**Hotel delivery and guide robot: product brief**

**Who and why**
- Hotels of 100 rooms and more send staff upstairs for towels, toothbrushes and bottles. They want a self-driving robot that takes such items to the room in a locked compartment, and leads guests to their door.
- It should read as a friendly bellboy from across the lobby: face, bow tie, cap.
- Staff choose the destination on the robot itself.

**Load and duty**
- 10 kg in at least 16 litres; a 280 mm bottle stands upright.
- 1 m/s on carpet, tile and timber, without marks.
- Full load up a 1:12 ramp and over a 10 mm door threshold.
- 8 hours per charge, moving half the time.

**Size**
- Closed: within a 560 mm circle and at most 1,100 mm high. At most 60 kg empty.

**Compartment**
- Opens by itself within 5 seconds.
- Stays locked without power, and against a 150 N pull.
- Stops and reverses on a caught hand.

**Safety**
- Avoids people and stairs.
- A foot or leg touched with 30 N stops it.
- Emergency stop within reach; it holds itself on the ramp when power fails.
- Staff can push it by hand for 30 minutes after the battery is flat.
- To be assessed to ISO 13482.

**Must fit**
- The existing charging dock: two horizontal contacts, 116 and 140 mm above the floor, 29.2 V, 4 A. Full again within 10 hours.

**Care**
- A glass of water spilled on top does no harm.
- The battery comes out without lifting the robot.

**Volume and cost**
- 1,000 a year for five years.
- Parts and assembly at most 3,500 euros, with tooling spread over the five years.
- Processes and suppliers are open.

# The design

**What the ramp and the threshold ask**

I size the drive at the mass limit, 60 kg plus 10 kg. On 1:12 the slope takes 57 N, pulling away at 0.5 m/s² takes 35 N and rolling about 14 N: 106 N. On 165 mm wheels that is 106 × 0.0825 / 2 = 4.4 N m each, at 116 rpm for 1 m/s.

The threshold is harder. A 50 mm castor meeting a 10 mm step needs 1.33 times its load as push. So the drive wheels need grip of their own, whatever the castors stand on.

**Layout choices**

| Question | Chosen | Alternative | Why it loses |
|---|---|---|---|
| Drive | motors inside the wheels | geared motors beside them | only 65 mm lies between battery strap and tyre; a 150 W gearmotor is longer |
| Running gear | sprung drive wheels, four unsprung swivel castors | six rigid wheels | front castors on a 10 mm step lift the middle 5 mm, and the drive wheels hang |
| Access | the cap is the lid | door in front | a door as wide as the bin sweeps some 250 mm towards the guest and cuts the face |
| Lid drive | self-locking actuator | gas spring | the lid's weight passes over the hinge, so its moment changes sign |
| Frame | laser-cut plates on posts | welded tube | needs welding jigs and does not come apart for service |
| Shells | moulded ABS | thermoformed sheet | every screw well and lap would be trimmed or bonded by hand, 5,000 times |

The last two choices serve the cost aim.

**Keeping the drive wheels on the floor**

Each wheel hangs on a trailing arm, its pivot 100 mm ahead of the axle and 44 mm above the floor. The spring has a rate of 1.35 N/mm and is pressed 40 mm: 54 N. At 161 mm along the arm that puts 87 N on the tyre. With the wheel module's own weight, about 4 kg, each tyre carries 127 N, so the pair carries half the robot.

The low pivot keeps grip under braking: each newton of braking takes only 44/100 = 0.44 N off the tyre. At a friction of 0.7 a tyre still holds 68 N. Driving forward adds load instead, and the limit is 128 N a wheel.

At the estimated 50 kg and with a full bin, the front castors carry (589 − 254) / 2 = 167 N. The threshold then takes 167 × 1.33 = 223 N, against 257 N of grip and 9.2 N m a wheel against a 12 N m peak. Even at the mass limit it takes no more, since the push itself moves 0.44 × 223 = 98 N from the castors to the tyres: (687 − 254 − 98) / 2 = 167 N. The arm moves 10 mm each way.

**Wheel, axle and brake**

- The motor gives 5 N m rated and 140 rpm, so 1.2 m/s, without a reducer.
- Two 6003 bearings straddle the tyre's middle.
- If both arms rest on their stops, a wheel carries half of the loaded robot's estimated 60 kg, 295 N. The axle's 15 mm seat, bored 8 mm for the cable, then sees 295 × 30 / 303 = 29 MPa. A sideways skid at a friction of 0.7 adds 0.7 × 295 × 82.5 / 303 = 56 MPa: 85 MPa in all, where C45 yields at some 300 MPa.
- A spring-applied brake of 4 N m sits in each hub. Both give 97 N at the floor, against the 57 N that the ramp takes at the mass limit.
- A small reserve battery opens the brakes for pushing: 0.3 Ah at 0.2 A.

**A lid that is also a cap**

The bin hangs upright in the head by a sloping flange. Two goosenecks swing the cap's rim round the outside of the band, so the hinge stays hidden inside.

The lid weighs an estimated 3.3 kg, 141 mm ahead of the hinge: 4.6 N m. The actuator acts on 31 mm, so it pushes 148 N of its rated 300 N. Open, the estimate is 131 N the other way. The 47 mm stroke at 12 mm/s takes 3.9 s.

A sprung bolt stands 8 mm over a steel striker and needs current only to withdraw. The lid board watches the motor's current and reverses when it departs from what that angle takes.

**Sensing all round**

- A laser scanner looks out through a 20 mm gap at the waist. Its four pillars stand behind it, leaving more than 180 degrees clear.
- A depth camera behind the bow tie looks 15 degrees down and sees the floor from about 0.4 m ahead. Eight cliff sensors cover what it has not seen, at 0.2 m/s.
- The sprung bumper needs 13 to 20 N. A rubber safety edge round the base trips at 25 N. The bumper's upper rib leads that edge by 5.8 mm, more than its 5 mm travel, so the edge does not block it in front.

**Power and cables**

The 29.2 V dock suits an eight-cell lithium iron phosphate pack: 25.6 V × 20 Ah = 512 Wh. The stop button lies in series with the motor contactor and the brakes, and leaves the computer on.

Motor cables leave through the hollow axles, with a loop at each arm. One trunk rises through a 32 mm duct at the rear left. The screen's cable follows a gooseneck and has a loop behind the bin.

**Materials and processes**

| Pieces | Material | Process | What it asks |
|---|---|---|---|
| Chassis, deck, plates, brackets | steel S235, DC01 | laser, bend | inner bend radius equal to thickness; pressed-in nuts |
| Shells, bumper, tray, bin | ABS | injection moulding | 3 mm walls, draft along the pull |
| Lenses, light ring, bow tie | PC | injection moulding | bonding flange on the inlays |
| Hub shells and covers | aluminium A380 | die casting, turned seats | draft; stock on the seats |
| Tyres | natural rubber | moulded onto the shell | lugs on the rim |
| Swing arms; hinge arms | S235; aluminium 6061 | laser-cut plate, reamed | flat outlines |
| Axles; pins | C45; stainless 303 | turning | seats in line |
| Lid plate, screen plate | aluminium 5052 | laser; the screen plate has one bend | flat blanks |
| Seals, pads | foam | die cutting | self-adhesive |

Motors, brakes, bearings, castors, battery, driver, computer, screen, actuator, lock and sensors are bought.

**Building up, and getting back in**

Drive modules, castors and electronics go onto the chassis. Deck, waist and neck plates follow as finished layers, then body shell, collar, top plate, hinge, head, bin, lid and cap. Tray, covers, bumper and battery come last, because they come off for service. Four screws free the rear cover and four the panel behind it; then the pack slides out backwards.

**Check against the brief**

| Target | Verdict |
|---|---|
| Bellboy look | met: cap, face and bow tie |
| 10 kg, 16 litres, 280 mm bottle | met: 18.9 litres, 314 mm at the shallow side; 10 kg spread over the 3 mm floor gives about 0.3 × 98 / 3² = 3.3 MPa, against some 40 MPa for ABS |
| Destination set on the robot | met: touch screen in the cap |
| 1 m/s; 1:12 ramp | met: 1.2 m/s; 4.4 of 5 N m; on carpet too, as 5 N m a wheel leaves 121 − 57 = 64 N for rolling even on the ramp |
| 10 mm threshold | met forward by calculation; to be tested |
| No floor marks | non-marking rubber; to be tested |
| 8 hours | not yet shown: 512/60 = 8.5 h with a new pack at an estimated 60 W; the margin is gone once the pack has lost 6% of its capacity, so a larger one is needed, of at most the 10 h × 2.4 A = 24 Ah that the dock can fill in time; it costs weight and room, and the draw is to be measured with the rated sensors |
| Dock; 10 hours | contacts met, at 116 and 140 mm; about 2.4 A reaches the pack while the robot waits: 8.3 h for 20 Ah, but up to 10 h for the larger pack, so the charging time is to be measured |
| 560 mm circle, 1,100 mm | met: 512 mm, 995 mm, which leaves 105 mm for a higher waist |
| 60 kg | 50 kg estimated; to be weighed |
| Opens in 5 s | met: 3.9 s |
| Locked without power; 150 N | sprung bolt, met; the pull is to be tested |
| Reverses on a hand | to be tested |
| People, stairs | to be tested |
| 30 N touch | met by ratings at creeping speed only: 25 N |
| Emergency stop; holds on ramp | met: button 668 mm up at the back of the head, some 500 mm from the front; 97 N against 57 N |
| Pushing for 30 minutes | met while the release button is held: 0.3 Ah / 0.2 A = 1.5 h |
| ISO 13482; spill | to be tested |
| Battery access | met: eight screws, then out at the back |
| 3,500 euros | not costed; untooled plates and moulded shells serve it, but the rated sensors may push the robot past it; parts, assembly and a 5,000th of the tooling are to be added up before release |

Trade-offs I accept, save where a change is named:

- A side push of about 29 N at the cap lifts two castors (236 N × 0.11 m / 0.9 m). After 2 degrees the arm on the lifted side meets its stop, and its spring no longer helps the push. An anti-roll bar must tie the two arms, so that the tyres resist the lean; its stiffness and the push that then topples the robot, empty and full, are to be worked out and tested, and it may cost grip on uneven floors.
- Backward from rest the tyres hold only 136 N, so thresholds are taken nose first.
- Bumper and safety edge protect only at creeping speed; the other sensors must stop the robot from full speed. Its speed must fall with the distance to whatever they see in its path or entering it, down to creeping before any touch; they must be rated for protecting people, which may cost more than the present scanner and camera and takes a higher waist: such scanners stand some 80 mm high, and only 58 mm lies between deck and waist plate.
- A hand behind the hinge may feel an estimated 180 N for a moment before the lid reverses. A pressure-sensitive strip along the cap's rear rim must reverse it sooner; the force that remains is to be measured, and the strip may cost some of the lid's swing.
- The opening lid rises to about 1,170 mm and reaches 110 mm behind the base.
- Reaching the scanner means taking off lid, bin, head, top plate, collar and body shell.

The model that follows still lacks these changes. It can't be released without the anti-roll bar, the rim strip, the speed control with its rated sensors, the higher waist and the larger pack.

design.py (build123d, millimetres) builds the pieces and their assembly, and ends with product, the parts list, where each made piece names the folder of its shop programs. Its other words: bodies: what moves as one, the first standing still; joins: how the copies of a body hold; joints: a tree, each at 0 in the pose drawn; after: joints that move first; stops: copies that meet at the end of a range; loops: pins that close a linkage; followers: pushed along until they touch; rolls: how it runs on the floor; springs: their two ends; cables: drawn only; order: each copy with the way it comes from, and how far; show: about six seconds of the product at work; along: threaded on before the wire is fixed; carries: the load of its use; yearly: how many are made in a year; spec: the ratings, loads, sizes and flows of such a product; drives: what moves each axis; tools: tool points with their payload. Part 1 of 5:

FILE: design.py
"""Hotel guide and delivery robot: two hub motors on sprung arms, four castors, a steel frame and moulded shells.
The head holds a bin, whose lid is the cap. The face looks along -y."""
from functools import cache
from math import asin, atan2, copysign, cos, degrees, hypot, radians, sin, sqrt, tan

from build123d import *


# Mouldings
WALL = 3
DRAFT = 1
SHUT_OFF = 4  # lean of the edges along which a mould's halves shut on each other
CORNER_R, ROOT_R = WALL / 2, 0.8  # inside corners: between walls, and at the roots of wells and ribs, where more would leave sink marks
BOSS_D = 11
INSERT_D, INSERT_L, INSERT_KNURL = 5.6, 6, 6.3  # M4 heat-set insert, drawn at the size of its hole, without the knurl that melts in
TUNNEL_D = 9  # screw well, at its floor
INLAY_PLAY, INLAY_PROUD, INLAY_BACK, INLAY_RIM, INLAY_DRAFT, GLUE_GAP = 0.1, 0.1, 1.3, 3, 0.6, 0.05
CLEAR = {3: 3.4, 4: 4.5, 5: 5.5, 6: 6.6, 8: 9, 10: 11}  # ISO 273 medium
SOCKET_HEADS = {3: (5.5, 3, 2.5), 4: (7, 4, 3), 5: (8.5, 5, 4), 6: (10, 6, 5)}  # ISO 4762: head, height, key
BUTTON_HEADS = {3: (5.7, 1.65, 2), 4: (7.6, 2.2, 2.5), 5: (9.5, 2.75, 3), 6: (10.5, 3.3, 4)}  # ISO 7380

# Base covers
BASE_R, BASE_WIDEST_Z, BASE_BELLY_R, BASE_SHOULDER_R = 243, 185, 1200, 12
BASE_LEANS = (-6.1, 1.4, 42)  # lower edge, start and end of the shoulder
SEAM = 0.4
SONAR_Z, SONAR_ANGLES, SONAR_PITCH, SONAR_HOLE = 204, (-40, 0, 40), 26, 12
SONAR_WINDOW, SONAR_WINDOW_R = (10, 13), 1.5  # the side pairs have square ports; seen from the front
RECEIVER_PITCH, RECEIVER_HOLE = 18, 9  # the dock receiver's eyes in the back
ARCH_Z, ARCH_R, ARCH_FOOT = 128, 72, 74
COVER_SCREW_X, COVER_SCREW_Z = 64, (92, 172)
COVER_LAP, COVER_PIN, COVER_PIN_PLAY = 4, (226, 12), 0.2  # over each arch the covers lap, and slide onto pins in the deck
SHELF_X, SHELF_Z, SHELF_T, SHELF_DEEP, SHELF_DRAFT = 218, 214.8, 1.6, 110, 0.6  # the rib with the slot for that pin
BRIDGE_HALF, BRIDGE_INSET, BRIDGE_DEEP, BRIDGE_DRAFT = 198.5, 9.5, 150, 0.6  # wall behind the bumper
BRIDGE_X, BRIDGE_Z = (113, 117), (65.2, 87.2, 185.7)  # its step over the lenses; floor, step and ceiling
LEDGE_Z, LEDGE_DEEP, LEDGE_X, LEDGE_ARC, LEDGE_TAPER = 61.7, 9, 110, 136, 2  # rib behind the lower edge
LENS_X, LENS_Z, LENS_R, LENS_SWEEP_R, LENS_LAP = (122, 192), (64, 84), 4, 14, 0.4  # the upper outer corner is swept
WHEEL_COVER_R, WHEEL_COVER_WALL, PEG_D, PEG_Y, PEG_X = 58, 2.5, 4, 35, 226

# Bumper
BUMPER_END, BUMPER_Z, BUMPER_GAP, BUMPER_TRAVEL = 22, (67, 183), 1.5, 5  # its ends follow the wheel arches
BUMPER_NOTCH_X, BUMPER_NOTCH_Z = (114, 200), 90
RIB_Z, RIB_R, RIB_FLANK, RIB_PROUD = (103, 165), 10, 15, 13  # the upper rib leads the fender by more than the travel
RIB_ARC, RIB_TIP = 100, (90, 44)  # each tip sinks into the face by this radius and angle
GUIDE_X, GUIDE_Z, GUIDE_BOSS_Y = 70, 134, 215
BUMPER_PLUG_D = 9.5  # white and flush, over each of its two screws
TRIP_X, TRIP_BOSS_Y, TRIP_BOSS = 40, 212, (9, 5)

# Tray
TRAY_Z, TRAY_RIM_Z, TRAY_R, TRAY_LEAN, TRAY_CORNER_R = 28, 59, 232.5, 1.7, 5
FENDER_R, FENDER_H, FENDER_EDGE_R, FENDER_WALL = 250, 28, 10, 2.5  # the black rubber rim is a pressure-sensitive edge
FENDER_LEAD_ANGLE, FENDER_LEAD_HOLE = 5, 8  # its lead and plug pass the tray behind it, this far from the back
EAR_LAP = 6
TRAY_SCREWS = [(x, y) for x in (-190, 190) for y in (-98, 98)] + [(0, -60), (0, 60)]
TRAY_SLOT = 6  # the four outer screws pass through slots that point at the middle, and take up the tray's shrinkage
CLIFF_AT, CLIFF_TRACK_R, CLIFF_TRACK_ANGLE, CLIFF_HOLE = (48, 203), 213, 56, 22  # two in front, two at the back, and one ahead of and behind each tyre

# Light ring
RING_R, RING_INNER_R, RING_TOP, RING_WALL, RING_LEAN = 239, 182, 238, 2.5, 3
RING_SCREW_R, RING_SCREW_ANGLE, RING_BOSS_D, RING_PILOT = 212, 28, 7, 2.8
RING_GATES, GATE_RELIEF = range(45, 360, 90), 8  # each gate's stub on the inner foot stands in a hole of the deck, whichever way round the ring is screwed on

# Body and collar
BODY_R, BODY_Z, BODY_TOP = 241, 258, 450
BODY_LEAN, BODY_ARCS = 4, ((300, 18), (930, 27))
COLLAR_R, COLLAR_TOP, COLLAR_LEAN, COLLAR_ARCS = 178.3, 488, 22, ((-160, 6),)
COLLAR_LIP_R, COLLAR_LIP_TOP, COLLAR_NOTCH = 165, 497, 96  # the lip is notched for the depth camera
NECK_BORE_R, NECK_SCREW_R = 138, 150
NECK_FLAT, NECK_NOTCH_R, NECK_NOTCH_PLAY = 137, 161, 2  # the bore has four flats for the gates, and notches for the posts and the lid's actuator
HATCH_Z, HATCH_SIZE, HATCH_R, HATCH_GAP = 346, (240, 106), 14, 0.8  # service hatch in the back
HATCH_SEAT, HATCH_SCREW_Z, HATCH_BRACKET, HATCH_FOOT_SCREW = (100, 160), (316, 376), (18, 24), (10, 13)
BOW_Z, BOW_KNOT, BOW_R = 469, (22, 25), 6
BOW_WING_X, BOW_TIP_R, BOW_FLANK_R = (18, 71), 7, 32  # each wing curves in to a blunt tip at the knot

# Head
HEAD_R, HEAD_Z = 221, 712
HEAD_ARCS = ((HEAD_R, 0), (340, -24), (-280, -6))  # ball, cheek, neck
HEAD_LAP, HEAD_SEAM = 4, 1  # both halves seat on the top plate before the seam closes
EYE_X, EYE_Z, EYE_W, EYE_H = 99, 734, 11, 68
SMILE_HALF, SMILE_Z, SMILE_RISE, SMILE_W = 38, 635, 12, 5
HEAD_SCREWS, HEAD_TAB_Y, DRIVER_WAY = {-1: (45, (615, 720)), 1: (50, (600, 735))}, 175, 14  # x and heights, in front and behind
PANEL_Y, PANEL_Z, PANEL_SIZE, PANEL_R, BUTTON_X, BUTTON_PITCH = 199, 668, (128, 68), 20, 44, 26  # switch panel
BUTTON_AT = [(-BUTTON_X, 0), (BUTTON_X, -BUTTON_PITCH / 2), (BUTTON_X, BUTTON_PITCH / 2)]  # brake release, reset and power
STOP_HOLE, BUTTON_HOLE = 22.3, 16.2  # IEC 60947-5-1 panel holes
VENT_Z, VENT_PITCH, VENT_SIZE, VENTS = 545, 9, (80, 4), 4

# Band and cap, along their own axis from the head's rim
CAP_TILT, RIM_OFFSET = 13, 98
BAND_R, BAND_H = 198.5, 33
CAP_R, CAP_Z, CAP_TOP, CAP_EDGE_R = 204, 31, 147, 5
CAP_DRAFT = 0.6
CAP_SCREW, BAND_SCREW, BAND_PASS = (135, 90), (142, 66), 11
SCREEN_FACE, SCREEN_SIZE, SCREEN_Y, VESA = (222, 140), (245, 165, 17), 10, 75  # 10.1 inch, VESA 75
GASKET_SIZE, GASKET_R, GASKET_W, GASKET_T, GASKET_GAP = (244, 162), 5, 10, 3, 2  # keeps spills out
SKY_Y, SKY_HOLE, PANE_D, PANE_T = -140, 34, 42, 1.5  # window of the ceiling camera

# Bin: it stands upright, and hangs by its sloping flange on the band
BIN_SIZE, BIN_R, BIN_FLOOR_Z, BIN_FLOOR_R, BIN_PLAY = (260, 240), 60, 505, 15, 2  # its outside where it passes the top plate
BIN_FLANGE = (302, 260, 72)  # in plan
MOUTH, MOUTH_Y = (266, 254, 62), -30.5  # its way through band and cap bracket, along the cap's axis
BEAD, BEAD_Y, BEAD_W, BEAD_DRAFT = (266, 257, 63), -32, 2.2, 2  # the rib on the flange that the lid's gasket lands on

# Lid, along the cap's axis: two goosenecks swing the cap's rim round the outside of the band
HINGE_AT, LID_SWING, LID_Z, LID_R, LID_GROMMET = (172, -5), 80, 43, 199.5, (-8.5, 126)
GOOSE_X, GOOSE_T, GOOSE_R, GOOSE_HUB_R, GOOSE_FILLET = 32, 10, (46, 60), 10, 5
GOOSE_PAD, GOOSE_SCREW, TENON, TENON_PLAY = (-64, -28), 10.5, (6, 2.5), 0.3  # from the hinge
GOOSE_WAY, GOOSE_PLAY = (106, 153), 1.5  # their slots in band and cap bracket
LEVER_R, LEVER_ANGLE, LEVER_PIN_D, LEVER_PIN_GROOVE = 37, 222, 8, (6, 0.75)  # DIN 6799 6
LID_PIN_PLAY, LID_PIN_LEAD, HINGE_PIN_END = 0.3, 1.2, 3
HINGE_BLOCK_T, HINGE_BLOCK_TOP, HINGE_BLOCK_TOE, HINGE_THREAD = 15, 26, 16, 10
HINGE_FOOT_Y, HINGE_FOOT_HALF, HINGE_FOOT_SCREW, HINGE_FOOT_DOWEL, HINGE_DOWEL_DEEP = 146, 21, 5.5, 15, 7  # in plan
HINGE_NOTCH_Z, DOWEL_SLOT = 738, (6, 4.2)  # in the top plate; the second dowel of a pair stands in a slot
ACTUATOR_AT, ACTUATOR_MOTOR, ACTUATOR_TUBE_D, ACTUATOR_ROD = (22.5, 138), (28, 140), 20, (14, 95)  # in plan; diameters and lengths
ACTUATOR_EYE, EYE_BUSH_D, ACTUATOR_NECK, ACTUATOR_OUT, ACTUATOR_HEEL_R = (16, 8), 10, 22, 28, 10
LOCK_AT, LOCK_BODY, LOCK_SCREW, LOCK_BOLT, LOCK_THROW = (20, -172), (50, 24, 22.5), (20, 8), 10, 10
STRIKER_W, STRIKER_FOOT, STRIKER_TOE, STRIKER_SCREW, STRIKER_GAP, STRIKER_PLAY = 21, 22, 10, (5.5, 15), 2, 1
STRIKER_WAY, LID_SWITCH_AT, LID_SWITCH_WAY = (25, 11), (-45, -175), 22

# Charging contacts
BLOCK_SIZE, BLOCK_Z, BLOCK_FACE_Y, BLOCK_SCREW = (96, 54), 128, 237, (25, 36)
BAR_SIZE, BAR_PITCH, BAR_SCREW_X, BAR_TERMINAL_X = (80, 12, 6), 24, 32, -18
TERMINAL_D, TERMINAL_T, TERMINAL_REACH, TERMINAL_BARREL, TERMINAL_WAY = 8.5, 0.8, 7.5, (4.5, 14), (18, 10)

# Frame
THIN, THICK = 2, 3  # sheet
CLINCH = {4: (5.4, 7.9), 5: (6.4, 8.7)}  # self-clinching nuts: hole, body
CLINCH_POST = (4.2, 8)  # self-clinching M3 standoff: hole, length
CHASSIS_Z, CHASSIS_T, CHASSIS_R = 70, 6, 220
BULKHEAD_Y, BULKHEAD_HALF, BULKHEAD_FOOT, BULKHEAD_HEAD = 195, 84, (58, 26), (58, 42)
BULKHEAD_FOOT_SCREW, BULKHEAD_HEAD_SCREW, BULKHEAD_GROMMET_Z = (45, 179), (40, 165), 128
REAR_HALF, REAR_WING, REAR_TOP, REAR_LIP_TOP, REAR_WINDOW, BEND_RELIEF = 76, 98, 184, 108, (60, 44), 7
PANEL_POST, PANEL_POST_X, PANEL_SCREW_Z, PANEL_POST_PITCH, PANEL_POST_THREAD = (12, 25, 100), 91, (104, 164), 13, 12
STANDOFF_AT, STANDOFF_AF = (112, 126), 13
DECK_TOP, DECK_R, STRIP_R, STRIP_SIZE = 222, 234, 197, (8, 2)
PILLAR_AT, PILLAR_D = (125, 85), 12
DUCT_AT, DUCT_D, DUCT_SPIGOT, DUCT_BORE = (80, 128), 44, 38, 32  # to one side, so that the scanner sees the dock astern
WAIST_Z, WAIST_R = 280, 234.5  # its rim backs the body's skirt
POST, POST_SLOT, POST_PORT, LOWER_POST_AT, POST_THREAD = 20, 6.2, 4.2, 90, 14  # 20 x 20 profile, slot 6
UPPER_POST_AT = ((141, -42), (64, 132))  # two beside the bin, and two behind it, under the hinge
NECK_PLATE_R, NECK_GROMMETS = 172, ((-30, 105), (30, 105))
TOP_Z, TOP_TAB_Z, TOP_TAB_HALF, TOP_WINDOW, TOP_GROMMET, TOP_RIM = 755, 585, 70, (116, 56), (-25, -143), (364, 326, 100)
GROMMET, LEAD_GROMMET, SNAP_BUSH = (30, 27, 33.5, THICK), (16, 13.5, 19, THICK), (16, 13.5, 19, CHASSIS_T)  # hole, bore, flange, panel; a JST XH plug passes
CLIFF_LEADS = [(0, -205.5), (-92, -92), (92, -92), (-114, -78), (114, -78)]
CAP_BRACKET_R, CAP_BRACKET_LEG_X, CAP_BRACKET_LEG_Y, CAP_BRACKET_FOOT, CAP_BRACKET_SCREW = 193.5, 157, (-105, 45), 24, (15, 45)

# Hub wheel, along its axle from the middle of the tyre outward
TRACK, WHEEL_D, WHEEL_W, TYRE_EDGE_R = 380, 165, 45, 7
HUB_D, HUB_WALL, HUB_BORE, HUB_BOSS_D, HUB_SCREW_PCD, HUB_THREAD, HUB_SPIGOT_L, HUB_LIP_D = 138, 4, 124, 45, 131, 8, 5, 29
BEARING_BORE, BEARING_D, BEARING_W, BEARING_RING_D = 17, 35, 10, 22.8  # 6003
BEARING_Z = (-21, 12)
HUB_DISH_D, HUB_DISH_Z, HUB_DISH_RUN, HUB_HEX = 80, 26, 5, 43  # the shell is dished over the brake, and its boss is the brake disc's hexagon
LUGS, LUG, LUG_DRAFT = 12, (8, 2.5, 18), 3  # key the tread to the rim: width, height, length
BRAKE_D, BRAKE_L, BRAKE_BORE, BRAKE_PILOT_L, BRAKE_SCREW, BRAKE_LEAD = 72, 16, 52, 6, (10, 27), (28, 19)
BRAKE_DISC_D, BRAKE_DISC_T, BRAKE_DISC_Z, BRAKE_DISC_PLAY = 64, 2, 15, 0.4
SPIDER_D, SPIDER_T, SPIDER_HUB_D = 76, 4, 30
ENCODER_D, ENCODER_SEAT_D, ENCODER_T, ENCODER_GAP, READER_FOOT, READER_SCREW = 54, 42, 1.5, 0.7, 2, (-20, 11)
O_RING, O_RING_GROOVE = (121, 1.5), (121.6, 2)
KEY, KEY_L, KEY_Z, KEY_DEPTHS = 4, 8, 4, (2.5, 1.8)  # DIN 6885; in the axle, in the stator
STATOR_D, STATOR_L, STATOR_BORE, STATOR_SEAT_Z, WINDING_L, STATOR_SLOTS = 111, 22, 20, -1, 30, 27
ROTOR_BORE, ROTOR_POLES = 112, 30
AXLE_COLLAR_D, AXLE_SEAT_D, AXLE_THREAD, AXLE_BORE, AXLE_END, AXLE_FLAT = 22, 15, (14, 1.5), 8, -63, 1.2
AXLE_SLOT_Z, AXLE_SLOT_W, AXLE_BORE_END = (-17, -2), 7, -6
GUARD_D, GUARD_T = 44, 3
MOTOR_CABLE_D, CABLE_SEAL = 5.5, (8.5, 8)
RUNNING_FIT, STATOR_FIT, BEARING_FIT, JOURNAL_FIT, PILOT_FIT = 0.04, 0.02, 0.02, 0.01, 0.05  # the bearings are pressed into N7, and slide on g6

# Suspension, from the pivot along the arm
# The pivot lies low, so that a newton of braking takes only 0.44 N off the tyre
ARM_X, ARM_T, PIVOT_Y, PIVOT_Z, PIVOT_D, ARM_TILT = 148, 24, -100, 44, 10, 25
ARM_NOSE_R, ARM_BOSS_R, ARM_END, ARM_TAIL_T, ARM_SWING, ARM_CHAMFER = 11, 18, 176, 12, 5.7, 0.5
BUSH_D, BUSH_L, BUSH_FLANGE = 12, 10, (18, 1)
CLEVIS_EAR, CLEVIS_HALF, CLEVIS_TOP, CLEVIS_BASE, CLEVIS_SCREW_Y, CLEVIS_THREAD, CLEVIS_LEAD = 10, 12, 11, 4.5, 6, 10, 1
DOWEL_D, DOWEL_L, DOWEL_X, DOWEL_FIT = 4, 10, 10, 0.02  # ISO 2338: pressed into the clevis, a slip fit in the chassis
DIAMOND_LAND, DIAMOND_FLANK = 1, 30  # each clevis has one dowel, and one diamond pin that only sets its direction
DIAMOND_COLLAR, DIAMOND_SINK = (5, 1), 7.4  # its collar stands on the clevis, shut in by a countersink under the chassis
SPRING_Y, SPRING_POST_D, SPRING_POST_L, SPRING_POST_THREAD, SPRING_POST_STUD, SPRING_POST_KEY = 161, 10, 126, 28, 11, (5, 6)
SPRING_POST_HOLE, SPRING_POST_HOLE_Y = 14, SPRING_Y + 0.8  # in the middle of the post's travel
POST_FOOT, POST_FOOT_Y, POST_FOOT_SCREW, POST_FOOT_THREAD = (24, 40), 66, (5.5, 10), 10
SPRING_WIRE, SPRING_D, SPRING_COILS, SPRING_FREE, SPRING_FITTED = 2, 24, 11, 110, 70  # about 127 N on each tyre: half the weight
STOP_D, STOP_H, STOP_GAP, SPRING_CAP_D, SPRING_CAP_T = 18, 8, 17, 26, 3
WELL_REACH, WELL_HUB_X, WELL_TAIL_Y, WELL_NUT = 88, 161, 36, (104, 20)  # the opening in the chassis

# Castors
CASTOR_FRONT, CASTOR_REAR, CASTOR_SWEEP_R = (90, 150), (100, 144), 52
CASTOR_D, CASTOR_W, CASTOR_WHEEL_W, CASTOR_TRAIL, CASTOR_RACE, CASTOR_STEM = 50, 48, 16.5, 19, (30, 9), (10, 15)
CASTOR_HOOD_Z = 20  # the hood ends this high, so that a 13 mm threshold meets the tread

# Bumper guides, from the bumper's boss backward
GUIDE_AF, GUIDE_COLLAR, GUIDE_SHOULDER_D, GUIDE_D, GUIDE_PLAY, GUIDE_THREAD = 17, 2.5, 14, 8, 0.1, 12
GUIDE_NOSE_D, GUIDE_NOSE_AF, GUIDE_NOSE_L, GUIDE_NOSE_PLAY, GUIDE_NOSE_THREAD = 10, 8, 3, 0.3, 10  # its flats key the pin to the bumper
SLEEVE_D, SLEEVE_L, SLEEVE_FLANGE, SLEEVE_SCREW, SLEEVE_BORE = 13.5, 22, (20, 3), 13, (9.8, 8.1)  # the bore is wider than high, so that the bumper can rock
GUIDE_WAY, TRIP_WAY = 23, 14  # in the front cover
GUIDE_SPRING_WIRE, GUIDE_SPRING_D, GUIDE_SPRING_COILS, GUIDE_SPRING_FREE = 1, 17, 4, 23
TRIP_THREAD, TRIP_PLUNGER_D, TRIP_TRAVEL = 12, 7, 6

# Battery, boards and bought units
BATTERY, BATTERY_PLUG, BATTERY_HANDLE, BATTERY_PLAY = (160, 200, 100), ((-75, -45), 5, (62, 82)), (70, 40, 6), 2
RESERVE, RESERVE_FOOT, RESERVE_SCREW_X, RESERVE_AT = (58, 46, 34), 80, 34.5, (17, 123)  # opens the brakes when the pack cannot; behind the hatch
PAD_T, PAD_SIZE, PAD_R, PAD_SQUEEZE, PAD_X = 6, (120, 20), 3, 1.8, 45
STRAP_HALF, STRAP_FOOT, STRAP_GAP, STRAP_SCREW = 68, 102, 35, (94, 52)
DRIVER, DRIVER_SCREW = (150, 97, 31), (70, 36)
RELAY_AT, RELAY_FOOT, RELAY_SCREW_X = (150, 112), (50, 26, 2), 20
BOARD_T, BOARD_INSET, BOARD_HOLE, BOARD_CORNER_R = 1.6, 4.5, 3.2, 3
POWER_BOARD, CONTROL_BOARD, AUDIO_BOARD, POWER_AT, CONTROL_Y, AUDIO_AT = (150, 84), (140, 56), (70, 40), (-18, 164), -138, (-62, 126)
POWER_SOCKETS = {"brake right": (-59, -36), "control": (-35, -36), "brake left": (-13, -36), "reserve": (2, -36), "buttons": (23, -36), "stop": (42, -36), "coil": (58, -36),  # along the rear edge
                 "battery": (-66, 14), "charge": (-69, -14), "computer": (61, -4)}  # these three lie flat, and face the sides
CONTROL_SOCKETS = {"sonar right": (-52, -22), "ranger right": (-37, -22), "trip right": (-26, -22), "cliff front right": (-14, -22), "sonar front": (0, -22),
                   "cliff front left": (14, -22), "trip left": (26, -22), "ranger left": (37, -22), "sonar left": (52, -22),
                   "cliff ahead right": (-62, -9), "cliff behind right": (-62, 0), "cliff rear right": (-62, 9), "cliff ahead left": (62, -9), "cliff behind left": (62, 0), "cliff rear left": (62, 9),
                   "fender": (-54, 22), "light": (-42, 22), "dock": (-29, 22), "battery": (-15, 22), "can": (-2, 22), "computer": (11, 22), "power": (39, 22)}
LID_BOARD, LID_BOARD_AT = (92, 56), (0, 10)
LID_SOCKETS = {"supply": (-27, 21), "actuator": (-5, 21), "can": (25, 21), "lock": (-25, -21), "switch": (-8, -21)}
AUDIO_SOCKETS = {"right": (-18, -13), "left": (18, -13), "computer": (0, 13)}
SENSOR, SENSOR_SCREW, RANGER_R, RANGER_ANGLE = (30, 13, 9), 11, 208, 42
SONAR_BOX, SONAR_BOX_R, SONAR_SCREW, TRANSDUCER_D, TRANSDUCER_L, BOOT_D, BOOT_L = (48, 14, 26), 226, 15, 10, 5, 22, 8
LIDAR_Y, LIDAR_D, LIDAR_BASE, LIDAR_HEAD, LIDAR_SCREW = -120, 76, 22, (70, 18), 21
COMPUTER, COMPUTER_SCREW, PORT, PORT_RISE = (150, 110, 45), (81, 38), (12, 8, 7), 22
PORTS = {"audio": -63, "antenna right": -49, "ceiling camera": -35, "screen": -21, "antenna left": -7, "depth camera": 7, "fan": 21, "lidar": 35, "control": 49, "power": 63}  # all face the hatch
SPEAKER_X = 172
FAN_Y, FAN, FAN_PITCH = 186, (60, 15), 50
CAMERA, CAMERA_BACK_Y, CAMERA_SCREW_X, CAMERA_FOOT, CAMERA_FOOT_SCREW = (90, 25, 25), -122, 22.5, (35, 26), (22, 17)
CAMERA_TILT, CAMERA_RISE = 15, 36.5  # its lenses stand high in the bow tie's wings, and see the floor over their sills from 0.4 m ahead
SKY_CAMERA, SKY_SCREW_X, SKY_BEND_Y, SKY_TAB = (36, 14), 13, -104, (24, 58)
ANTENNA, ANTENNA_Z, CAP_SPACER_THREAD, CAP_STUD = (20, 80, 1), 3, 12, (6, 15)

# Board spacer as sold
SPACER_M = 3  # both threads, major diameter
SPACER_PITCH = 0.5  # thread pitch
SPACER_L = 8  # length of the hexagon, the height that it gives
SPACER_STUD = 6  # stud length
SPACER_AF = 5.5  # width across flats
SPACER_DEPTH = 6  # female thread depth

# Wave washer, spring washer (DIN 127 B) and flange bolt (DIN 6921) as sold
WAVE_OD, WAVE_ID, WAVE_T, WAVE_HIGH = 24, 17.2, 0.25, 0.9  # at its working height; 1.7 free
LOCK_OD, LOCK_T, LOCK_W = 7.6, 0.9, 1.5  # pressed flat
BOLT_M, BOLT_L, BOLT_AF, BOLT_HEAD, BOLT_FLANGE = 5, 10, 8, 5.4, (11.8, 1)

# Loudspeaker as sold
SPEAKER_W = 66  # frame's width, both ways
SPEAKER_DEEP = 33  # depth behind the flange
SPEAKER_CUT = 61  # cut-out
SPEAKER_PITCH = 53  # between the screw holes, both ways
SPEAKER_HOLE = 3.6  # screw hole
SPEAKER_TRAY = 19  # basket depth
SPEAKER_MAG = 45  # magnet diameter
SPEAKER_MAG_T = 8  # magnet thickness
SPEAKER_MAG_ID = 22  # magnet's hole
SPEAKER_PLATE = 3  # thickness of each steel plate at the magnet

UP = (Align.CENTER, Align.CENTER, Align.MIN)
DOWN = (Align.CENTER, Align.CENTER, Align.MAX)
FAR = 600
SIDES = (-1, 1)


def polar(r, angle):
    return r * cos(radians(angle)), r * sin(radians(angle))


def slope(length, angle=DRAFT):
    return length * tan(radians(angle))


def corners(x, y):
    return [(i * x, j * y) for j in SIDES for i in SIDES]


def pair(x):
    return [(-x, 0), (x, 0)]


def spots_of(places, points):
    """Where points of placed pieces lie in plan."""
    return [tuple((place * Pos(*p)).position)[:2] for place in places for p in points]


def facing(at, way):
    """A place whose z points along way."""
    return Plane(at, x_dir=(0, 1, 0) if way[0] else (1, 0, 0), z_dir=way).location


def down_at(points, z):
    """Screws driven downward, their heads bearing at z."""
    return [Pos(x, y, z) for x, y in points]


def up_at(points, z):
    return [Pos(x, y, z) * Rot(180, 0, 0) for x, y in points]


def along(places, z, flip=False):
    return [place * Pos(0, 0, z) * Rot(180 * flip, 0, 0) for place in places]


def slab(x=(-FAR, FAR), y=(-FAR, FAR), z=(-FAR, 2 * FAR)):
    (x0, x1), (y0, y1), (z0, z1) = sorted(x), sorted(y), sorted(z)
    return Solid.make_box(x1 - x0, y1 - y0, z1 - z0, Plane((x0, y0, z0)))


# A round wall is (start point (r, z), lean there, arcs); each arc is (radius, lean at its end), and a negative radius is hollow.
BASE = ((BASE_R - BASE_BELLY_R + polar(BASE_BELLY_R, BASE_LEANS[0])[0], BASE_WIDEST_Z + polar(BASE_BELLY_R, BASE_LEANS[0])[1]),
        BASE_LEANS[0], ((BASE_BELLY_R, BASE_LEANS[1]), (BASE_SHOULDER_R, BASE_LEANS[2])))
BELLY = (BASE[0], BASE[1], BASE[2][:1])  # the base without its shoulder
BODY = ((BODY_R, BODY_Z), BODY_LEAN, BODY_ARCS)
COLLAR = ((COLLAR_R, BODY_TOP + SEAM), COLLAR_LEAN, COLLAR_ARCS)
HEAD = ((polar(HEAD_R, 50)[0], HEAD_Z + polar(HEAD_R, 50)[1]), 50, HEAD_ARCS)
CAP_PLACE = Pos(0, 0, HEAD_Z) * Rot(-CAP_TILT, 0, 0) * Pos(0, 0, RIM_OFFSET)


def arcs_of(wall, inset):
    """Three points for each arc of a round wall, inset from its outer face."""
    (r, z), lean, arcs = wall
    out = []
    for radius, to in arcs:
        centre = Vector(r, z) - Vector(polar(radius, lean))
        out.append([centre + Vector(polar(radius - inset, a)) for a in (lean, (lean + to) / 2, to)])
        (r, z, _), lean = centre + Vector(polar(radius, to)), to
    return out


@cache
def round_body(wall, inset=0):
    """All that lies inside a round wall."""
    arcs = arcs_of(wall, inset)
    first, last = arcs[0][0], arcs[-1][-1]
    with BuildPart() as body:
        with BuildSketch(Plane.XZ):
            with BuildLine():
                for points in arcs:
                    ThreePointArc(*points)
                Polyline(last, (0, last.Y), (0, first.Y), first)
            make_face()
        revolve(axis=Axis.Z)
    return body.part


@cache
def round_skin(wall, outer, inner, side):
    """The layer between two insets of a round wall, in front (side -1) or behind (1); it runs on past the middle."""
    a, b = arcs_of(wall, outer), arcs_of(wall, inner)
    with BuildPart() as skin:
        with BuildSketch(Plane.XZ.rotated((0, 0, side * 90 - 110))):
            with BuildLine():
                for points in a + b:
                    ThreePointArc(*points)
                Line(a[0][0], b[0][0])
                Line(a[-1][-1], b[-1][-1])
            make_face()
        revolve(axis=Axis.Z, revolution_arc=220)
    return skin.part


def base_radius(z):
    return BASE_R - BASE_BELLY_R + sqrt(BASE_BELLY_R ** 2 - (z - BASE_WIDEST_Z) ** 2)


def through_front(outline, grow=0, side=-1):
    """An outline in x and z, drawn out through the front of the robot, or through its back (side 1)."""
    with BuildPart() as prism:
        with BuildSketch(Plane.XZ):
            add(outline)
            if grow:
                offset(amount=grow)
        extrude(amount=-side * FAR / 2)
    return prism.part


def wedge(half, y, draft=DRAFT):
    """The room between two drafted sides, half from the middle at y; a positive draft brings them closer further forward."""
    with BuildPart() as room:
        with BuildSketch():
            back, front = half + slope(-y, draft), half - slope(FAR / 2 + y, draft)
            Polygon((back, 0), (-back, 0), (-front, -FAR / 2), (front, -FAR / 2), align=None)
        extrude(amount=FAR / 2)
    return room.part


def wells(places, inset, length=70):
    """Screw wells whose undersides seat at places: their bores at inset 0, their outsides at inset WALL."""
    with BuildPart() as well:
        with Locations(*[place * Pos(0, 0, WALL - inset) for place in places]):
            Cone(TUNNEL_D / 2 + inset, TUNNEL_D / 2 + inset + slope(length), length, align=UP)
    return well.part


def inside_corners(part, room):
    """The sharp inside edges of a piece whose middles lie in a room."""
    normals, found = {}, ShapeList()
    for face in part.faces():
        for edge in face.edges():
            normal = face.normal_at(edge @ 0.5)
            if normals.setdefault(edge, normal).cross(normal).dot(edge % 0.5) > sin(radians(20)) and room.is_inside(edge @ 0.5):
                found.append(edge)
    return found


def roots(part, wall, inset, side, **limits):
    """The inside corners that wells, ribs and recesses make with one face of a round wall."""
    return inside_corners(part, round_skin(wall, inset - 0.1, inset + 0.1, side)).filter_by(lambda edge: slab(**limits).is_inside(edge @ 0.5))


def inlay(wall, outline, backing=None):
    """A drafted pad that fills an opening in a round wall, on a flange that is bonded behind it."""
    with BuildPart() as blank:
        add(round_skin(wall, -INLAY_PROUD, WALL + INLAY_BACK, -1))
        add(through_front(backing or outline, INLAY_RIM), mode=Mode.INTERSECT)
    box = blank.part.bounding_box()
    with BuildPart() as pad:
        with BuildSketch(Plane.XZ.offset(-box.max.Y)):
            add(outline)
            offset(amount=-INLAY_PLAY)
        extrude(amount=box.size.Y + 1, taper=INLAY_DRAFT)
    with BuildPart() as piece:
        add(blank.part)
        add(round_skin(wall, -1, WALL + GLUE_GAP, -1) - pad.part, mode=Mode.SUBTRACT)
    return piece.part


def lathe(*points):
    """A solid of revolution about z from (diameter, z) points."""
    with BuildPart() as turned:
        with BuildSketch(Plane.XZ):
            Polygon(*[(d / 2, z) for d, z in points], align=None)
        revolve(axis=Axis.Z)
    return turned.part


# ---------------------------------------------------------------- shells

def cover_seats(side):
    return [facing((i * COVER_SCREW_X, side * BULKHEAD_Y, z), (0, side, 0)) for z in COVER_SCREW_Z for i in SIDES]


def head_seats(side):
    x, heights = HEAD_SCREWS[side]
    return [facing((i * x, side * HEAD_TAB_Y, z), (0, side, 0)) for z in heights for i in SIDES]


TRAY_SEATS = [facing((x, y, CHASSIS_Z), (0, 0, -1)) for x, y in TRAY_SCREWS]
NECK_SCREWS = [polar(NECK_SCREW_R, a) for a in range(45, 360, 90)]
COLLAR_SEATS = [Pos(x, y, BODY_TOP) for x, y in NECK_SCREWS]
RING_SCREWS = [polar(RING_SCREW_R, a + i * RING_SCREW_ANGLE) for a in range(0, 360, 90) for i in SIDES]
CASTORS = corners(*CASTOR_FRONT)[:2] + corners(*CASTOR_REAR)[2:]
CLIFFS = [Pos(x, y, CHASSIS_Z) for x, y in corners(*CLIFF_AT)]
CLIFFS += [Rot(0, 0, i * a) * Pos(0, -CLIFF_TRACK_R, CHASSIS_Z) for a in (CLIFF_TRACK_ANGLE, 180 - CLIFF_TRACK_ANGLE) for i in SIDES]


def arch(grow=0):
    """The wheel arch, right through the base along x."""
    r, foot = ARCH_R + grow, ARCH_FOOT + grow
    with BuildPart() as prism:
        with BuildSketch(Plane.YZ):
            with BuildLine():
                ThreePointArc((r, ARCH_Z), (0, ARCH_Z + r), (-r, ARCH_Z))
                Polyline((-r, ARCH_Z), (-foot, TRAY_Z), (foot, TRAY_Z), (r, ARCH_Z))
            make_face()
        extrude(amount=FAR / 2, both=True)
    return prism.part


def bumper_outline():
    (low, high), (x0, x1), step = BUMPER_Z, BUMPER_NOTCH_X, 6
    half = [(2 * BASE_R, high), (2 * BASE_R, low), (x1 + 2, low), (x1 - 2, BUMPER_NOTCH_Z), (x0 + 2, BUMPER_NOTCH_Z), (x0 - 2, low)]
    with BuildSketch() as outline:
        Polygon(*[(-x, z) for x, z in half], *half[::-1], align=None)
        fillet(outline.vertices(), step / 2)
    return outline.sketch


def bumper_opening():
    """What the front cover leaves open at each side of its recess, with room at the ends for the bumper's travel."""
    with BuildPart() as opening:
        with BuildSketch(Plane.XZ.offset(ARCH_R / 2)):
            add(bumper_outline())
            offset(amount=BUMPER_GAP / 2)
        extrude(amount=BRIDGE_DEEP, taper=-BRIDGE_DRAFT)
        add(arch(BUMPER_END - BUMPER_TRAVEL - BUMPER_GAP), mode=Mode.SUBTRACT)
        add(wedge(*BRIDGE_SPAN), mode=Mode.SUBTRACT)
    return opening.part


def lens_outline(side, trim=0):
    with BuildSketch() as outline:
        with Locations((side * sum(LENS_X) / 2, sum(LENS_Z) / 2)):
            Rectangle(LENS_X[1] - LENS_X[0], LENS_Z[1] - LENS_Z[0] - 2 * trim)
        for x, z in [(x, z) for x in LENS_X for z in LENS_Z]:
            fillet(outline.vertices().sort_by_distance((side * x, z, 0))[0], (LENS_SWEEP_R if (x, z) == (LENS_X[1], LENS_Z[1]) else LENS_R) - trim)
    return outline.sketch


BRIDGE_SPAN = (BRIDGE_HALF, -BASE_R, -SHUT_OFF)


def bridge_pocket(inset):
    """The recess behind the bumper: its room at inset 0, the outside of its walls at inset WALL. Its ends are open."""
    (x0, x1), (low, step, high), wide = BRIDGE_X, BRIDGE_Z, BASE_R
    half = [(x0, low), (x1, step), (wide, step), (wide, high)]
    with BuildPart() as pocket:
        with BuildSketch(Plane.XZ.offset(BASE_R + 5)):
            Polygon(*half, *[(-x, z) for x, z in half[::-1]], align=None)
            if inset:
                offset(amount=inset, kind=Kind.INTERSECTION)
        with BuildSketch(Plane.XZ.offset(BASE_R + 5 - BRIDGE_DEEP)):
            Polygon(*half, *[(-x, z) for x, z in half[::-1]], align=None)
            offset(amount=inset - slope(BRIDGE_DEEP, BRIDGE_DRAFT), kind=Kind.INTERSECTION)
        loft(ruled=True)
        add(wedge(*BRIDGE_SPAN), mode=Mode.INTERSECT)
        add(round_body(BELLY, BRIDGE_INSET + inset), mode=Mode.SUBTRACT)
    return pocket.part


def ledges():
    """The ribs that stiffen the strip under the lenses and the bumper's ends."""
    root, tip = base_radius(LEDGE_Z) - WALL / 2, base_radius(LEDGE_Z) - WALL - LEDGE_DEEP
    thin, low, high = WALL / 2 - slope(root - tip, LEDGE_TAPER), LEDGE_Z - WALL, LEDGE_Z + WALL
    with BuildPart() as rib:
        with BuildSketch(Plane.XZ.rotated((0, 0, -90 - LEDGE_ARC / 2))) as section:
            Polygon((tip, LEDGE_Z - thin), (root, LEDGE_Z - WALL / 2), (root, LEDGE_Z + WALL / 2), (tip, LEDGE_Z + thin), align=None)
            Polygon(*[(base_radius(z) - inset, z) for inset, z in ((WALL, low), (1, low), (1, high), (WALL, high))], align=None)  # its foot, in the wall
            fillet(section.vertices().sort_by_distance((base_radius(LEDGE_Z) - WALL, LEDGE_Z, 0))[:2], ROOT_R)
        revolve(axis=Axis.Z, revolution_arc=LEDGE_ARC)
        add(wedge(LEDGE_X, -BASE_R), mode=Mode.SUBTRACT)
    return rib.part


def shelves():
    """The ribs at the ends of the front half, whose slots slide onto the deck's pins."""
    (x, y), tip = COVER_PIN, COVER_LAP + 1
    thin, thick, slot = SHELF_T / 2, SHELF_T / 2 + slope(SHELF_DEEP - tip, SHELF_DRAFT), CLINCH_POST[0] / 2 + COVER_PIN_PLAY / 2
    with BuildPart() as rib:
        with BuildSketch(Plane.YZ):
            Polygon((-tip, SHELF_Z - thin), (-tip, SHELF_Z + thin), (-SHELF_DEEP, SHELF_Z + thick), (-SHELF_DEEP, SHELF_Z - thick), align=None)
        extrude(amount=BASE_R, both=True)
        add(round_body(BASE, WALL / 2), mode=Mode.INTERSECT)
        add(wedge(SHELF_X, -y), mode=Mode.SUBTRACT)
        with BuildSketch():
            with Locations(*[(i * x, -y - 1) for i in SIDES]):
                Circle(slot)
                Polygon((slot, 0), (slot + 1, y), (-slot - 1, y), (-slot, 0), align=None)
        extrude(amount=DECK_TOP, mode=Mode.SUBTRACT)
    return rib.part


def make_front_cover(drilled=True):
    with BuildPart() as cover:
        add(round_skin(BASE, 0, WALL, -1))
        add(slab(y=(-FAR, COVER_LAP)), mode=Mode.INTERSECT)
        add(round_skin(BASE, -1, WALL / 2 + 0.1, -1) & slab(y=(-SEAM / 2, FAR)), mode=Mode.SUBTRACT)
        add(arch(), mode=Mode.SUBTRACT)
        add(bumper_opening(), mode=Mode.SUBTRACT)
        add(shelves())
        fillet(roots(cover.part, BASE, WALL, -1, y=(-FAR, -COVER_PIN[1])), ROOT_R)
        add(bridge_pocket(WALL) & round_body(BASE, WALL / 2))
        add(wells(cover_seats(-1), WALL) & round_body(BASE, BRIDGE_INSET + WALL / 2))
        add(bridge_pocket(0), mode=Mode.SUBTRACT)
        for inset in (WALL, BRIDGE_INSET, BRIDGE_INSET + WALL):
            fillet(roots(cover.part, BELLY, inset, -1, z=(0, SONAR_Z)), ROOT_R)
        add(ledges())
        add(wells(cover_seats(-1), 0, 35), mode=Mode.SUBTRACT)
        with Locations(*cover_seats(-1)):
            Cylinder(CLEAR[4] / 2, 4 * WALL, mode=Mode.SUBTRACT)
        with BuildSketch(Plane.XZ):  # ways for the bumper's guides and trip bosses; lenses and side ports
            with Locations(*[(i * GUIDE_X, GUIDE_Z) for i in SIDES]):
                Circle(GUIDE_WAY / 2)
            with Locations(*[(i * TRIP_X, GUIDE_Z) for i in SIDES]):
                Circle(TRIP_WAY / 2)
            for side in SIDES:
                add(lens_outline(side))
            with Locations(*SONAR_WINDOWS):
                RectangleRounded(*SONAR_WINDOW, SONAR_WINDOW_R)
        extrude(amount=FAR / 2, mode=Mode.SUBTRACT)
        if drilled:
            with Locations(*SONAR_PORTS):
                Cylinder(SONAR_HOLE / 2, 20, mode=Mode.SUBTRACT)
    return cover.part


SONAR_PORTS = [facing((x, -BASE_R, SONAR_Z), (0, 1, 0)) for x, _ in pair(SONAR_PITCH / 2)]
SONAR_WINDOWS = [(x, SONAR_Z) for x, _ in spots_of([Rot(0, 0, a) * Pos(0, WALL / 2 - BASE_R) for a in SONAR_ANGLES if a], pair(SONAR_PITCH / 2))]


def make_rear_cover():
    with BuildPart() as cover:
        add(round_skin(BASE, 0, WALL, 1))
        add(slab(y=(SEAM / 2, FAR)), mode=Mode.INTERSECT)
        add(round_skin(BASE, WALL / 2 - 0.1, WALL + 1, 1) & slab(y=(-FAR, COVER_LAP + SEAM)), mode=Mode.SUBTRACT)
        add(arch(), mode=Mode.SUBTRACT)
        add(shelves(), rotation=(0, 0, 180))
        add(wells(cover_seats(1), WALL) & round_body(BASE, WALL / 2))
        fillet(roots(cover.part, BASE, WALL, 1, y=(COVER_PIN[1], FAR)), ROOT_R)
        add(wells(cover_seats(1), 0), mode=Mode.SUBTRACT)
        with Locations(*cover_seats(1)):
            Cylinder(CLEAR[4] / 2, 4 * WALL, mode=Mode.SUBTRACT)
        with BuildSketch(Plane.XZ):  # window for the charging contacts, ports for the dock receiver
            with Locations((0, BLOCK_Z)):
                RectangleRounded(BLOCK_SIZE[0] + 1, BLOCK_SIZE[1] + 1, 8)
            with Locations(*[(i * RECEIVER_PITCH / 2, SONAR_Z) for i in SIDES]):
                Circle(RECEIVER_HOLE / 2)
        extrude(amount=-FAR / 2, mode=Mode.SUBTRACT)
    return cover.part


def ribs(inset):
    """Each rib runs round the front, and curves in at both ends until it has sunk into the face."""
    tip_r, tip_angle = RIB_TIP
    u, v = polar(RIB_R - inset, 90 - RIB_FLANK)
    root = v + slope(u + RIB_R, RIB_FLANK)
    with BuildPart() as rib:
        for z in RIB_Z:
            r = base_radius(z) + RIB_PROUD - RIB_R
            for i in SIDES:
                end = Plane.XZ.rotated((0, 0, i * RIB_ARC / 2 - 90))
                with BuildSketch(end) as section:
                    with BuildLine():
                        ThreePointArc((r + u, z + v), (r + RIB_R - inset, z), (r + u, z - v))
                        Polyline((r + u, z - v), (r - RIB_R, z - root), (r - RIB_R, z + root), (r + u, z + v))
                    make_face()
                revolve(axis=Axis(end.from_local_coords((r - tip_r, 0)), (0, 0, i)), revolution_arc=tip_angle)
            revolve(section.sketch, axis=-Axis.Z, revolution_arc=RIB_ARC)
    return rib.part


GUIDE_SEATS = [facing((i * GUIDE_X, -GUIDE_BOSS_Y, GUIDE_Z), (0, -1, 0)) for i in SIDES]
BUMPER_WELLS = along(GUIDE_SEATS, GUIDE_NOSE_L)
TRIP_SEATS = [facing((i * TRIP_X, -TRIP_BOSS_Y, GUIDE_Z), (0, -1, 0)) for i in SIDES]


def bosses(places, wall, d=BOSS_D, bore=INSERT_D, length=50):
    """Bosses from their seats to a round wall, cored down to it; as a rule for inserts."""
    mouth = bore / 2 + slope(INSERT_L / 2, 0.6)
    with BuildPart() as boss:
        with Locations(*places):
            Cone(d / 2, d / 2 + slope(length, 0.6), length, align=UP)
            Cone(mouth, mouth - slope(length, 0.6), length, align=UP, mode=Mode.SUBTRACT)
        add(round_body(wall, WALL / 2), mode=Mode.INTERSECT)
    return boss.part

def guide_nose(play=0):
    with BuildSketch() as nose:
        Circle((GUIDE_NOSE_D + play) / 2)
        Rectangle(2 * GUIDE_NOSE_D, GUIDE_NOSE_AF + play, mode=Mode.INTERSECT)
    return nose.sketch


def make_bumper():
    with BuildPart() as bumper:
        add(round_skin(BASE, 0, WALL, -1))
        add(through_front(bumper_outline()), mode=Mode.INTERSECT)
        add(arch(BUMPER_END), mode=Mode.SUBTRACT)
        add(ribs(0) - round_body(BASE, WALL / 2))
        fillet(roots(bumper.part, BASE, 0, -1), CORNER_R)
        add(ribs(WALL), mode=Mode.SUBTRACT)
        with BuildSketch(Plane.XZ.offset(ARCH_FOOT + BUMPER_END + 14)) as notches:  # draft in the notches over the lenses
            with Locations(*[(i * sum(BUMPER_NOTCH_X) / 2, BUMPER_NOTCH_Z) for i in SIDES]):
                Trapezoid(BUMPER_NOTCH_X[1] - BUMPER_NOTCH_X[0] + 12, 2 * (BUMPER_NOTCH_Z - BUMPER_Z[0]), degrees(atan2(BUMPER_NOTCH_Z - BUMPER_Z[0], 4)), align=(Align.CENTER, Align.MAX))
            fillet(notches.vertices(), 3)
        extrude(amount=120, taper=-0.6, mode=Mode.SUBTRACT)
        add(bosses(TRIP_SEATS, BASE, *TRIP_BOSS))
        add(wells(GUIDE_SEATS, WALL) & round_body(BASE, WALL / 2))
        fillet(roots(bumper.part, BASE, WALL, -1), CORNER_R)
        add(wells(BUMPER_WELLS, 0), mode=Mode.SUBTRACT)
        with BuildSketch(*GUIDE_SEATS):  # sockets for the guide pins' noses
            add(guide_nose(GUIDE_NOSE_PLAY))
        extrude(amount=GUIDE_NOSE_L, mode=Mode.SUBTRACT)
        with Locations(*BUMPER_WELLS):
            Cylinder(CLEAR[5] / 2, 4 * WALL, mode=Mode.SUBTRACT)
    return bumper.part


BUMPER_PLUG_Z = WALL + SOCKET_HEADS[5][1]  # it stands on the screw's head
BUMPER_PLUG_MITRE = round(degrees(asin(GUIDE_X / base_radius(GUIDE_Z))))
BUMPER_PLUG_L = round(sqrt(base_radius(GUIDE_Z) ** 2 - GUIDE_X ** 2) - GUIDE_BOSS_Y - GUIDE_NOSE_L - BUMPER_PLUG_Z, 1)


def make_bumper_plug():
    """Its face slopes with the bumper's, and rises toward +x."""
    with BuildPart() as plug:
        Cylinder(BUMPER_PLUG_D / 2, 2 * BUMPER_PLUG_L, align=UP)
        split(bisect_by=Plane(Location((0, 0, BUMPER_PLUG_L), (0, -BUMPER_PLUG_MITRE, 0))), keep=Keep.BOTTOM)
    return plug.part


def make_lens_left():
    """Its flange is narrow above, below and at the inner end, where it lies beside the cover's recess and rib."""
    return inlay(BASE, lens_outline(1), Pos(ROOT_R, 0) * lens_outline(1, INLAY_RIM - LENS_LAP))


def make_lens_right():
    with BuildPart() as lens:
        add(mirror(make_lens_left(), Plane.YZ, mode=Mode.PRIVATE))
    return lens.part


@cache
def tray_body(inset):
    top = ARCH_Z + ARCH_R + 2 * EAR_LAP
    with BuildPart() as body:
        with BuildSketch(Plane.XZ) as section:
            Polygon((0, TRAY_Z + inset), (TRAY_R - inset + slope(TRAY_Z + inset - TRAY_RIM_Z, TRAY_LEAN), TRAY_Z + inset),
                    (TRAY_R - inset + slope(top - TRAY_RIM_Z, TRAY_LEAN), top), (0, top), align=None)
            fillet(section.vertices().group_by(Axis.Y)[0].sort_by(Axis.X)[-1], TRAY_CORNER_R - inset)
        revolve(axis=Axis.Z)
    return body.part


PEG_PORTS = [facing((i * BASE_R, j * PEG_Y, ARCH_Z), (-i, 0, 0)) for i in SIDES for j in SIDES]
FENDER_PORT = Rot(0, 0, FENDER_LEAD_ANGLE) * facing((0, TRAY_R, TRAY_Z + FENDER_H / 2), (0, -1, 0))


def ears():
    """The outline of the tray's two ears, which lap behind the wheel arches."""
    r = ARCH_R + EAR_LAP
    y, rise = polar(r, SHUT_OFF)
    foot = y + slope(ARCH_Z + rise - TRAY_Z, SHUT_OFF)
    with BuildPart() as prism:
        with BuildSketch(Plane.YZ):
            with BuildLine():
                ThreePointArc((y, ARCH_Z + rise), (0, ARCH_Z + r), (-y, ARCH_Z + rise))
                Polyline((-y, ARCH_Z + rise), (-foot, TRAY_Z), (foot, TRAY_Z), (y, ARCH_Z + rise))
            make_face()
        extrude(amount=FAR / 2, both=True)
    return prism.part


def make_tray(drilled=True):
    with BuildPart() as tray:
        add(tray_body(0))
        add(tray_body(WALL), mode=Mode.SUBTRACT)
        add(slab(z=(TRAY_RIM_Z, FAR)) - ears(), mode=Mode.SUBTRACT)
        add(wells(TRAY_SEATS, WALL) & tray_body(WALL / 2))
        add(wells(TRAY_SEATS, 0), mode=Mode.SUBTRACT)
        with BuildSketch(Plane.XY.offset(CHASSIS_Z)):
            with Locations(*[Pos(x, y) * Rot(0, 0, degrees(atan2(y, x))) for x, y in TRAY_SCREWS[:4]]):
                SlotOverall(TRAY_SLOT, CLEAR[4])
            with Locations(*TRAY_SCREWS[4:]):
                Circle(CLEAR[4] / 2)
        extrude(amount=-WALL, mode=Mode.SUBTRACT)
        with BuildSketch():  # ways for wheels, castors and the cliff sensors' beams
            with Locations(*CASTORS):
                Circle(CASTOR_SWEEP_R)
            with Locations(*[(i * TRACK / 2, 0) for i in SIDES]):
                RectangleRounded(WHEEL_W + 9, WHEEL_D - 9, 8)
            with Locations(*spots_of(CLIFFS, [(0, 0)])):
                Circle(CLIFF_HOLE / 2)
        extrude(amount=TRAY_RIM_Z - 5, mode=Mode.SUBTRACT)
        if drilled:
            with Locations(*PEG_PORTS):
                Cylinder(PEG_D / 2 + 0.1, 40, mode=Mode.SUBTRACT)
            with Locations(FENDER_PORT):
                Cylinder(FENDER_LEAD_HOLE / 2, 4 * WALL, mode=Mode.SUBTRACT)
    return tray.part


def make_fender():
    """A hollow D-section, laid round the tray; its ends meet at the back."""
    # The contact strip behind its crown is not drawn
    low, high = TRAY_Z, TRAY_Z + FENDER_H
    with BuildPart() as fender:
        with BuildSketch(Plane.XZ.rotated((0, 0, 90.1))) as section:
            Polygon((FENDER_R, low), (FENDER_R, high), *[(TRAY_R + GLUE_GAP + slope(z - TRAY_RIM_Z, TRAY_LEAN), z) for z in (high, low)], align=None)
            fillet(section.vertices().group_by(Axis.X)[-1], FENDER_EDGE_R)
            offset(amount=-FENDER_WALL, mode=Mode.SUBTRACT)
        revolve(axis=Axis.Z, revolution_arc=359.8)
    return fender.part


def make_wheel_cover():
    """Lies in the arch on the robot's left (+x)."""
    with BuildPart() as cover:
        with Locations(facing((BASE_R - 25, 0, ARCH_Z), (1, 0, 0))):
            Cone(WHEEL_COVER_R + slope(30), WHEEL_COVER_R, 30, align=UP)
        add(round_body(BASE), mode=Mode.INTERSECT)
        add(tray_body(-GLUE_GAP), mode=Mode.SUBTRACT)
        add(wheel_cover_room(WHEEL_COVER_WALL), mode=Mode.SUBTRACT)
        add(Part([Solid.make_cone(PEG_D / 2 - slope(7), PEG_D / 2 + slope(7), 14, Plane(facing((PEG_X, j * PEG_Y, ARCH_Z), (1, 0, 0)))) for j in SIDES]) & round_body(BASE, 1))
    return cover.part


def wheel_cover_room(inset):
    with BuildPart() as room:
        with Locations(facing((BASE_R - 45, 0, ARCH_Z), (1, 0, 0))):
            Cone(WHEEL_COVER_R - inset + slope(50), WHEEL_COVER_R - inset, 50, align=UP)
        add(round_body(BASE, inset), mode=Mode.INTERSECT)
    return room.part


def ring_body(inset, foot=0):
    height, low = RING_TOP - inset - DECK_TOP, DECK_TOP - foot
    inner, outer = RING_INNER_R + inset, RING_R - inset
    with BuildPart() as body:
        with BuildSketch(Plane.XZ) as section:
            Polygon((inner - slope(foot, RING_LEAN), low), (outer + slope(foot, 10), low), (outer - slope(height, 10), DECK_TOP + height),
                    (inner + slope(height, RING_LEAN), DECK_TOP + height), align=None)
            fillet(section.vertices().group_by(Axis.Y)[-1].sort_by(Axis.X)[-1], 14 - inset)
            fillet(section.vertices().group_by(Axis.Y)[-1].sort_by(Axis.X)[0], 3.5 - inset)
        revolve(axis=Axis.Z)
    return body.part


def make_light_ring():
    with BuildPart() as ring:
        add(ring_body(0))
        add(ring_body(RING_WALL, 1), mode=Mode.SUBTRACT)
        height = RING_TOP - RING_WALL - DECK_TOP
        with Locations(*[(x, y, DECK_TOP) for x, y in RING_SCREWS]):
            Cone(RING_BOSS_D / 2, RING_BOSS_D / 2 + slope(height), height, align=UP)
            Cone(RING_PILOT / 2, RING_PILOT / 2 - slope(height, 0.6), height, align=UP, mode=Mode.SUBTRACT)
    return ring.part


def hatch_outline():
    with BuildSketch() as outline:
        with Locations((0, HATCH_Z)):
            RectangleRounded(*HATCH_SIZE, HATCH_R)
    return outline.sketch


HATCH_SEATS = [facing((i * HATCH_SEAT[0], HATCH_SEAT[1], z), (0, 1, 0)) for z in HATCH_SCREW_Z for i in SIDES]


def make_hatch():
    with BuildPart() as hatch:
        add(round_skin(BODY, 0, WALL, 1))
        add(through_front(hatch_outline(), side=1), mode=Mode.INTERSECT)
        add(wells(HATCH_SEATS, WALL) & round_body(BODY, WALL / 2))
        fillet(roots(hatch.part, BODY, WALL, 1), ROOT_R)
        add(wells(HATCH_SEATS, 0), mode=Mode.SUBTRACT)
        with Locations(*HATCH_SEATS):
            Cylinder(CLEAR[4] / 2, 4 * WALL, mode=Mode.SUBTRACT)
    return hatch.part


def neck_opening():
    (_, side_y), (rear_x, _) = UPPER_POST_AT
    way = POST + 2 * NECK_NOTCH_PLAY
    with BuildSketch() as opening:
        Circle(NECK_BORE_R)
        Rectangle(2 * NECK_FLAT, 2 * NECK_FLAT, rotation=45, mode=Mode.INTERSECT)
        Rectangle(2 * rear_x + way, FAR, align=(Align.CENTER, Align.MIN))
        with Locations((0, side_y)):
            Rectangle(FAR, way)
        Circle(NECK_NOTCH_R, mode=Mode.INTERSECT)
    return opening.sketch


def make_body_shell():
    with BuildPart() as shell:
        add(round_body(BODY))
        add(slab(z=(0, BODY_TOP)), mode=Mode.INTERSECT)
        add(round_body(BODY, WALL) & slab(z=(0, BODY_TOP - WALL)), mode=Mode.SUBTRACT)
        fillet(inside_corners(shell.part, slab()), CORNER_R)
        with BuildSketch(Plane.XY.offset(BODY_TOP)):
            add(neck_opening())
            with Locations(*NECK_SCREWS):
                Circle(CLEAR[4] / 2)
        extrude(amount=-WALL, mode=Mode.SUBTRACT)
        add(through_front(hatch_outline(), HATCH_GAP, 1), mode=Mode.SUBTRACT)
    return shell.part


def bow_outline():
    (x0, x1), half = BOW_WING_X, BOW_KNOT[1] / 2
    turn = degrees(asin((BOW_FLANK_R - half) / (BOW_FLANK_R - BOW_TIP_R)))  # where the tip runs into the flank
    u, v = polar(BOW_TIP_R, turn)
    tip, shoulder = x0 + BOW_TIP_R - u, x0 + BOW_TIP_R + polar(BOW_FLANK_R - BOW_TIP_R, turn)[0]
    with BuildSketch() as wing:
        with BuildLine():
            ThreePointArc((tip, -v), (x0, 0), (tip, v))
            RadiusArc((tip, v), (shoulder, half), BOW_FLANK_R)
            FilletPolyline((shoulder, half), (x1, half), (x1, -half), (shoulder, -half), radius=BOW_R)
            RadiusArc((shoulder, -half), (tip, -v), BOW_FLANK_R)
        make_face()
    with BuildSketch() as outline:
        with Locations((0, BOW_Z)):
            RectangleRounded(*BOW_KNOT, BOW_R)
            add(wing.sketch)
            add(wing.sketch, rotation=180)
    return outline.sketch


def collar_body(inset):
    """The collar with the lip that the head closes round."""
    with BuildPart() as body:
        add(round_body(COLLAR, inset))
        add(slab(z=(0, COLLAR_TOP - inset)), mode=Mode.INTERSECT)
        with Locations((0, 0, COLLAR_LIP_TOP - inset)):
            Cone(COLLAR_LIP_R - inset + slope(15), COLLAR_LIP_R - inset, 15, align=DOWN)
    return body.part


def collar_notch():
    """Room for the depth camera's top; it leaves the outer wall whole, and the head hides it."""
    with BuildSketch() as outline:
        with Locations((0, COLLAR_TOP - 2 * WALL)):
            Trapezoid(COLLAR_NOTCH, COLLAR_LIP_TOP - COLLAR_TOP + 3 * WALL, 90 - DRAFT, align=(Align.CENTER, Align.MIN))
    with BuildPart() as notch:
        add(through_front(outline.sketch))
        add(round_skin(COLLAR, -1, WALL, -1) & slab(z=(0, COLLAR_TOP)), mode=Mode.SUBTRACT)
    return notch.part


def make_collar():
    with BuildPart() as collar:
        add(collar_body(0))
        add(collar_body(WALL), mode=Mode.SUBTRACT)
        add(wells(COLLAR_SEATS, WALL, COLLAR_LIP_TOP - BODY_TOP - WALL / 2))
        add(wells(COLLAR_SEATS, 0), mode=Mode.SUBTRACT)
        extrude(neck_opening(), amount=FAR, mode=Mode.SUBTRACT)
        with Locations(*COLLAR_SEATS):
            Cylinder(CLEAR[4] / 2, 4 * WALL, mode=Mode.SUBTRACT)
        add(through_front(bow_outline()), mode=Mode.SUBTRACT)
        add(collar_notch(), mode=Mode.SUBTRACT)
    return collar.part


def make_bow_tie():
    with BuildSketch() as backing:
        with Locations((0, BOW_Z - 1)):
            RectangleRounded(2 * BOW_WING_X[1], BOW_KNOT[1], 4)
    with BuildPart() as bow:
        add(inlay(COLLAR, bow_outline(), backing.sketch))
        add(through_front(bow_outline(), -2) & round_body(COLLAR, 2), mode=Mode.SUBTRACT)
    return bow.part


def eye_outline(side):
    with BuildSketch() as outline:
        with Locations((side * EYE_X, EYE_Z)):
            SlotOverall(EYE_H, EYE_W, rotation=90)
    return outline.sketch
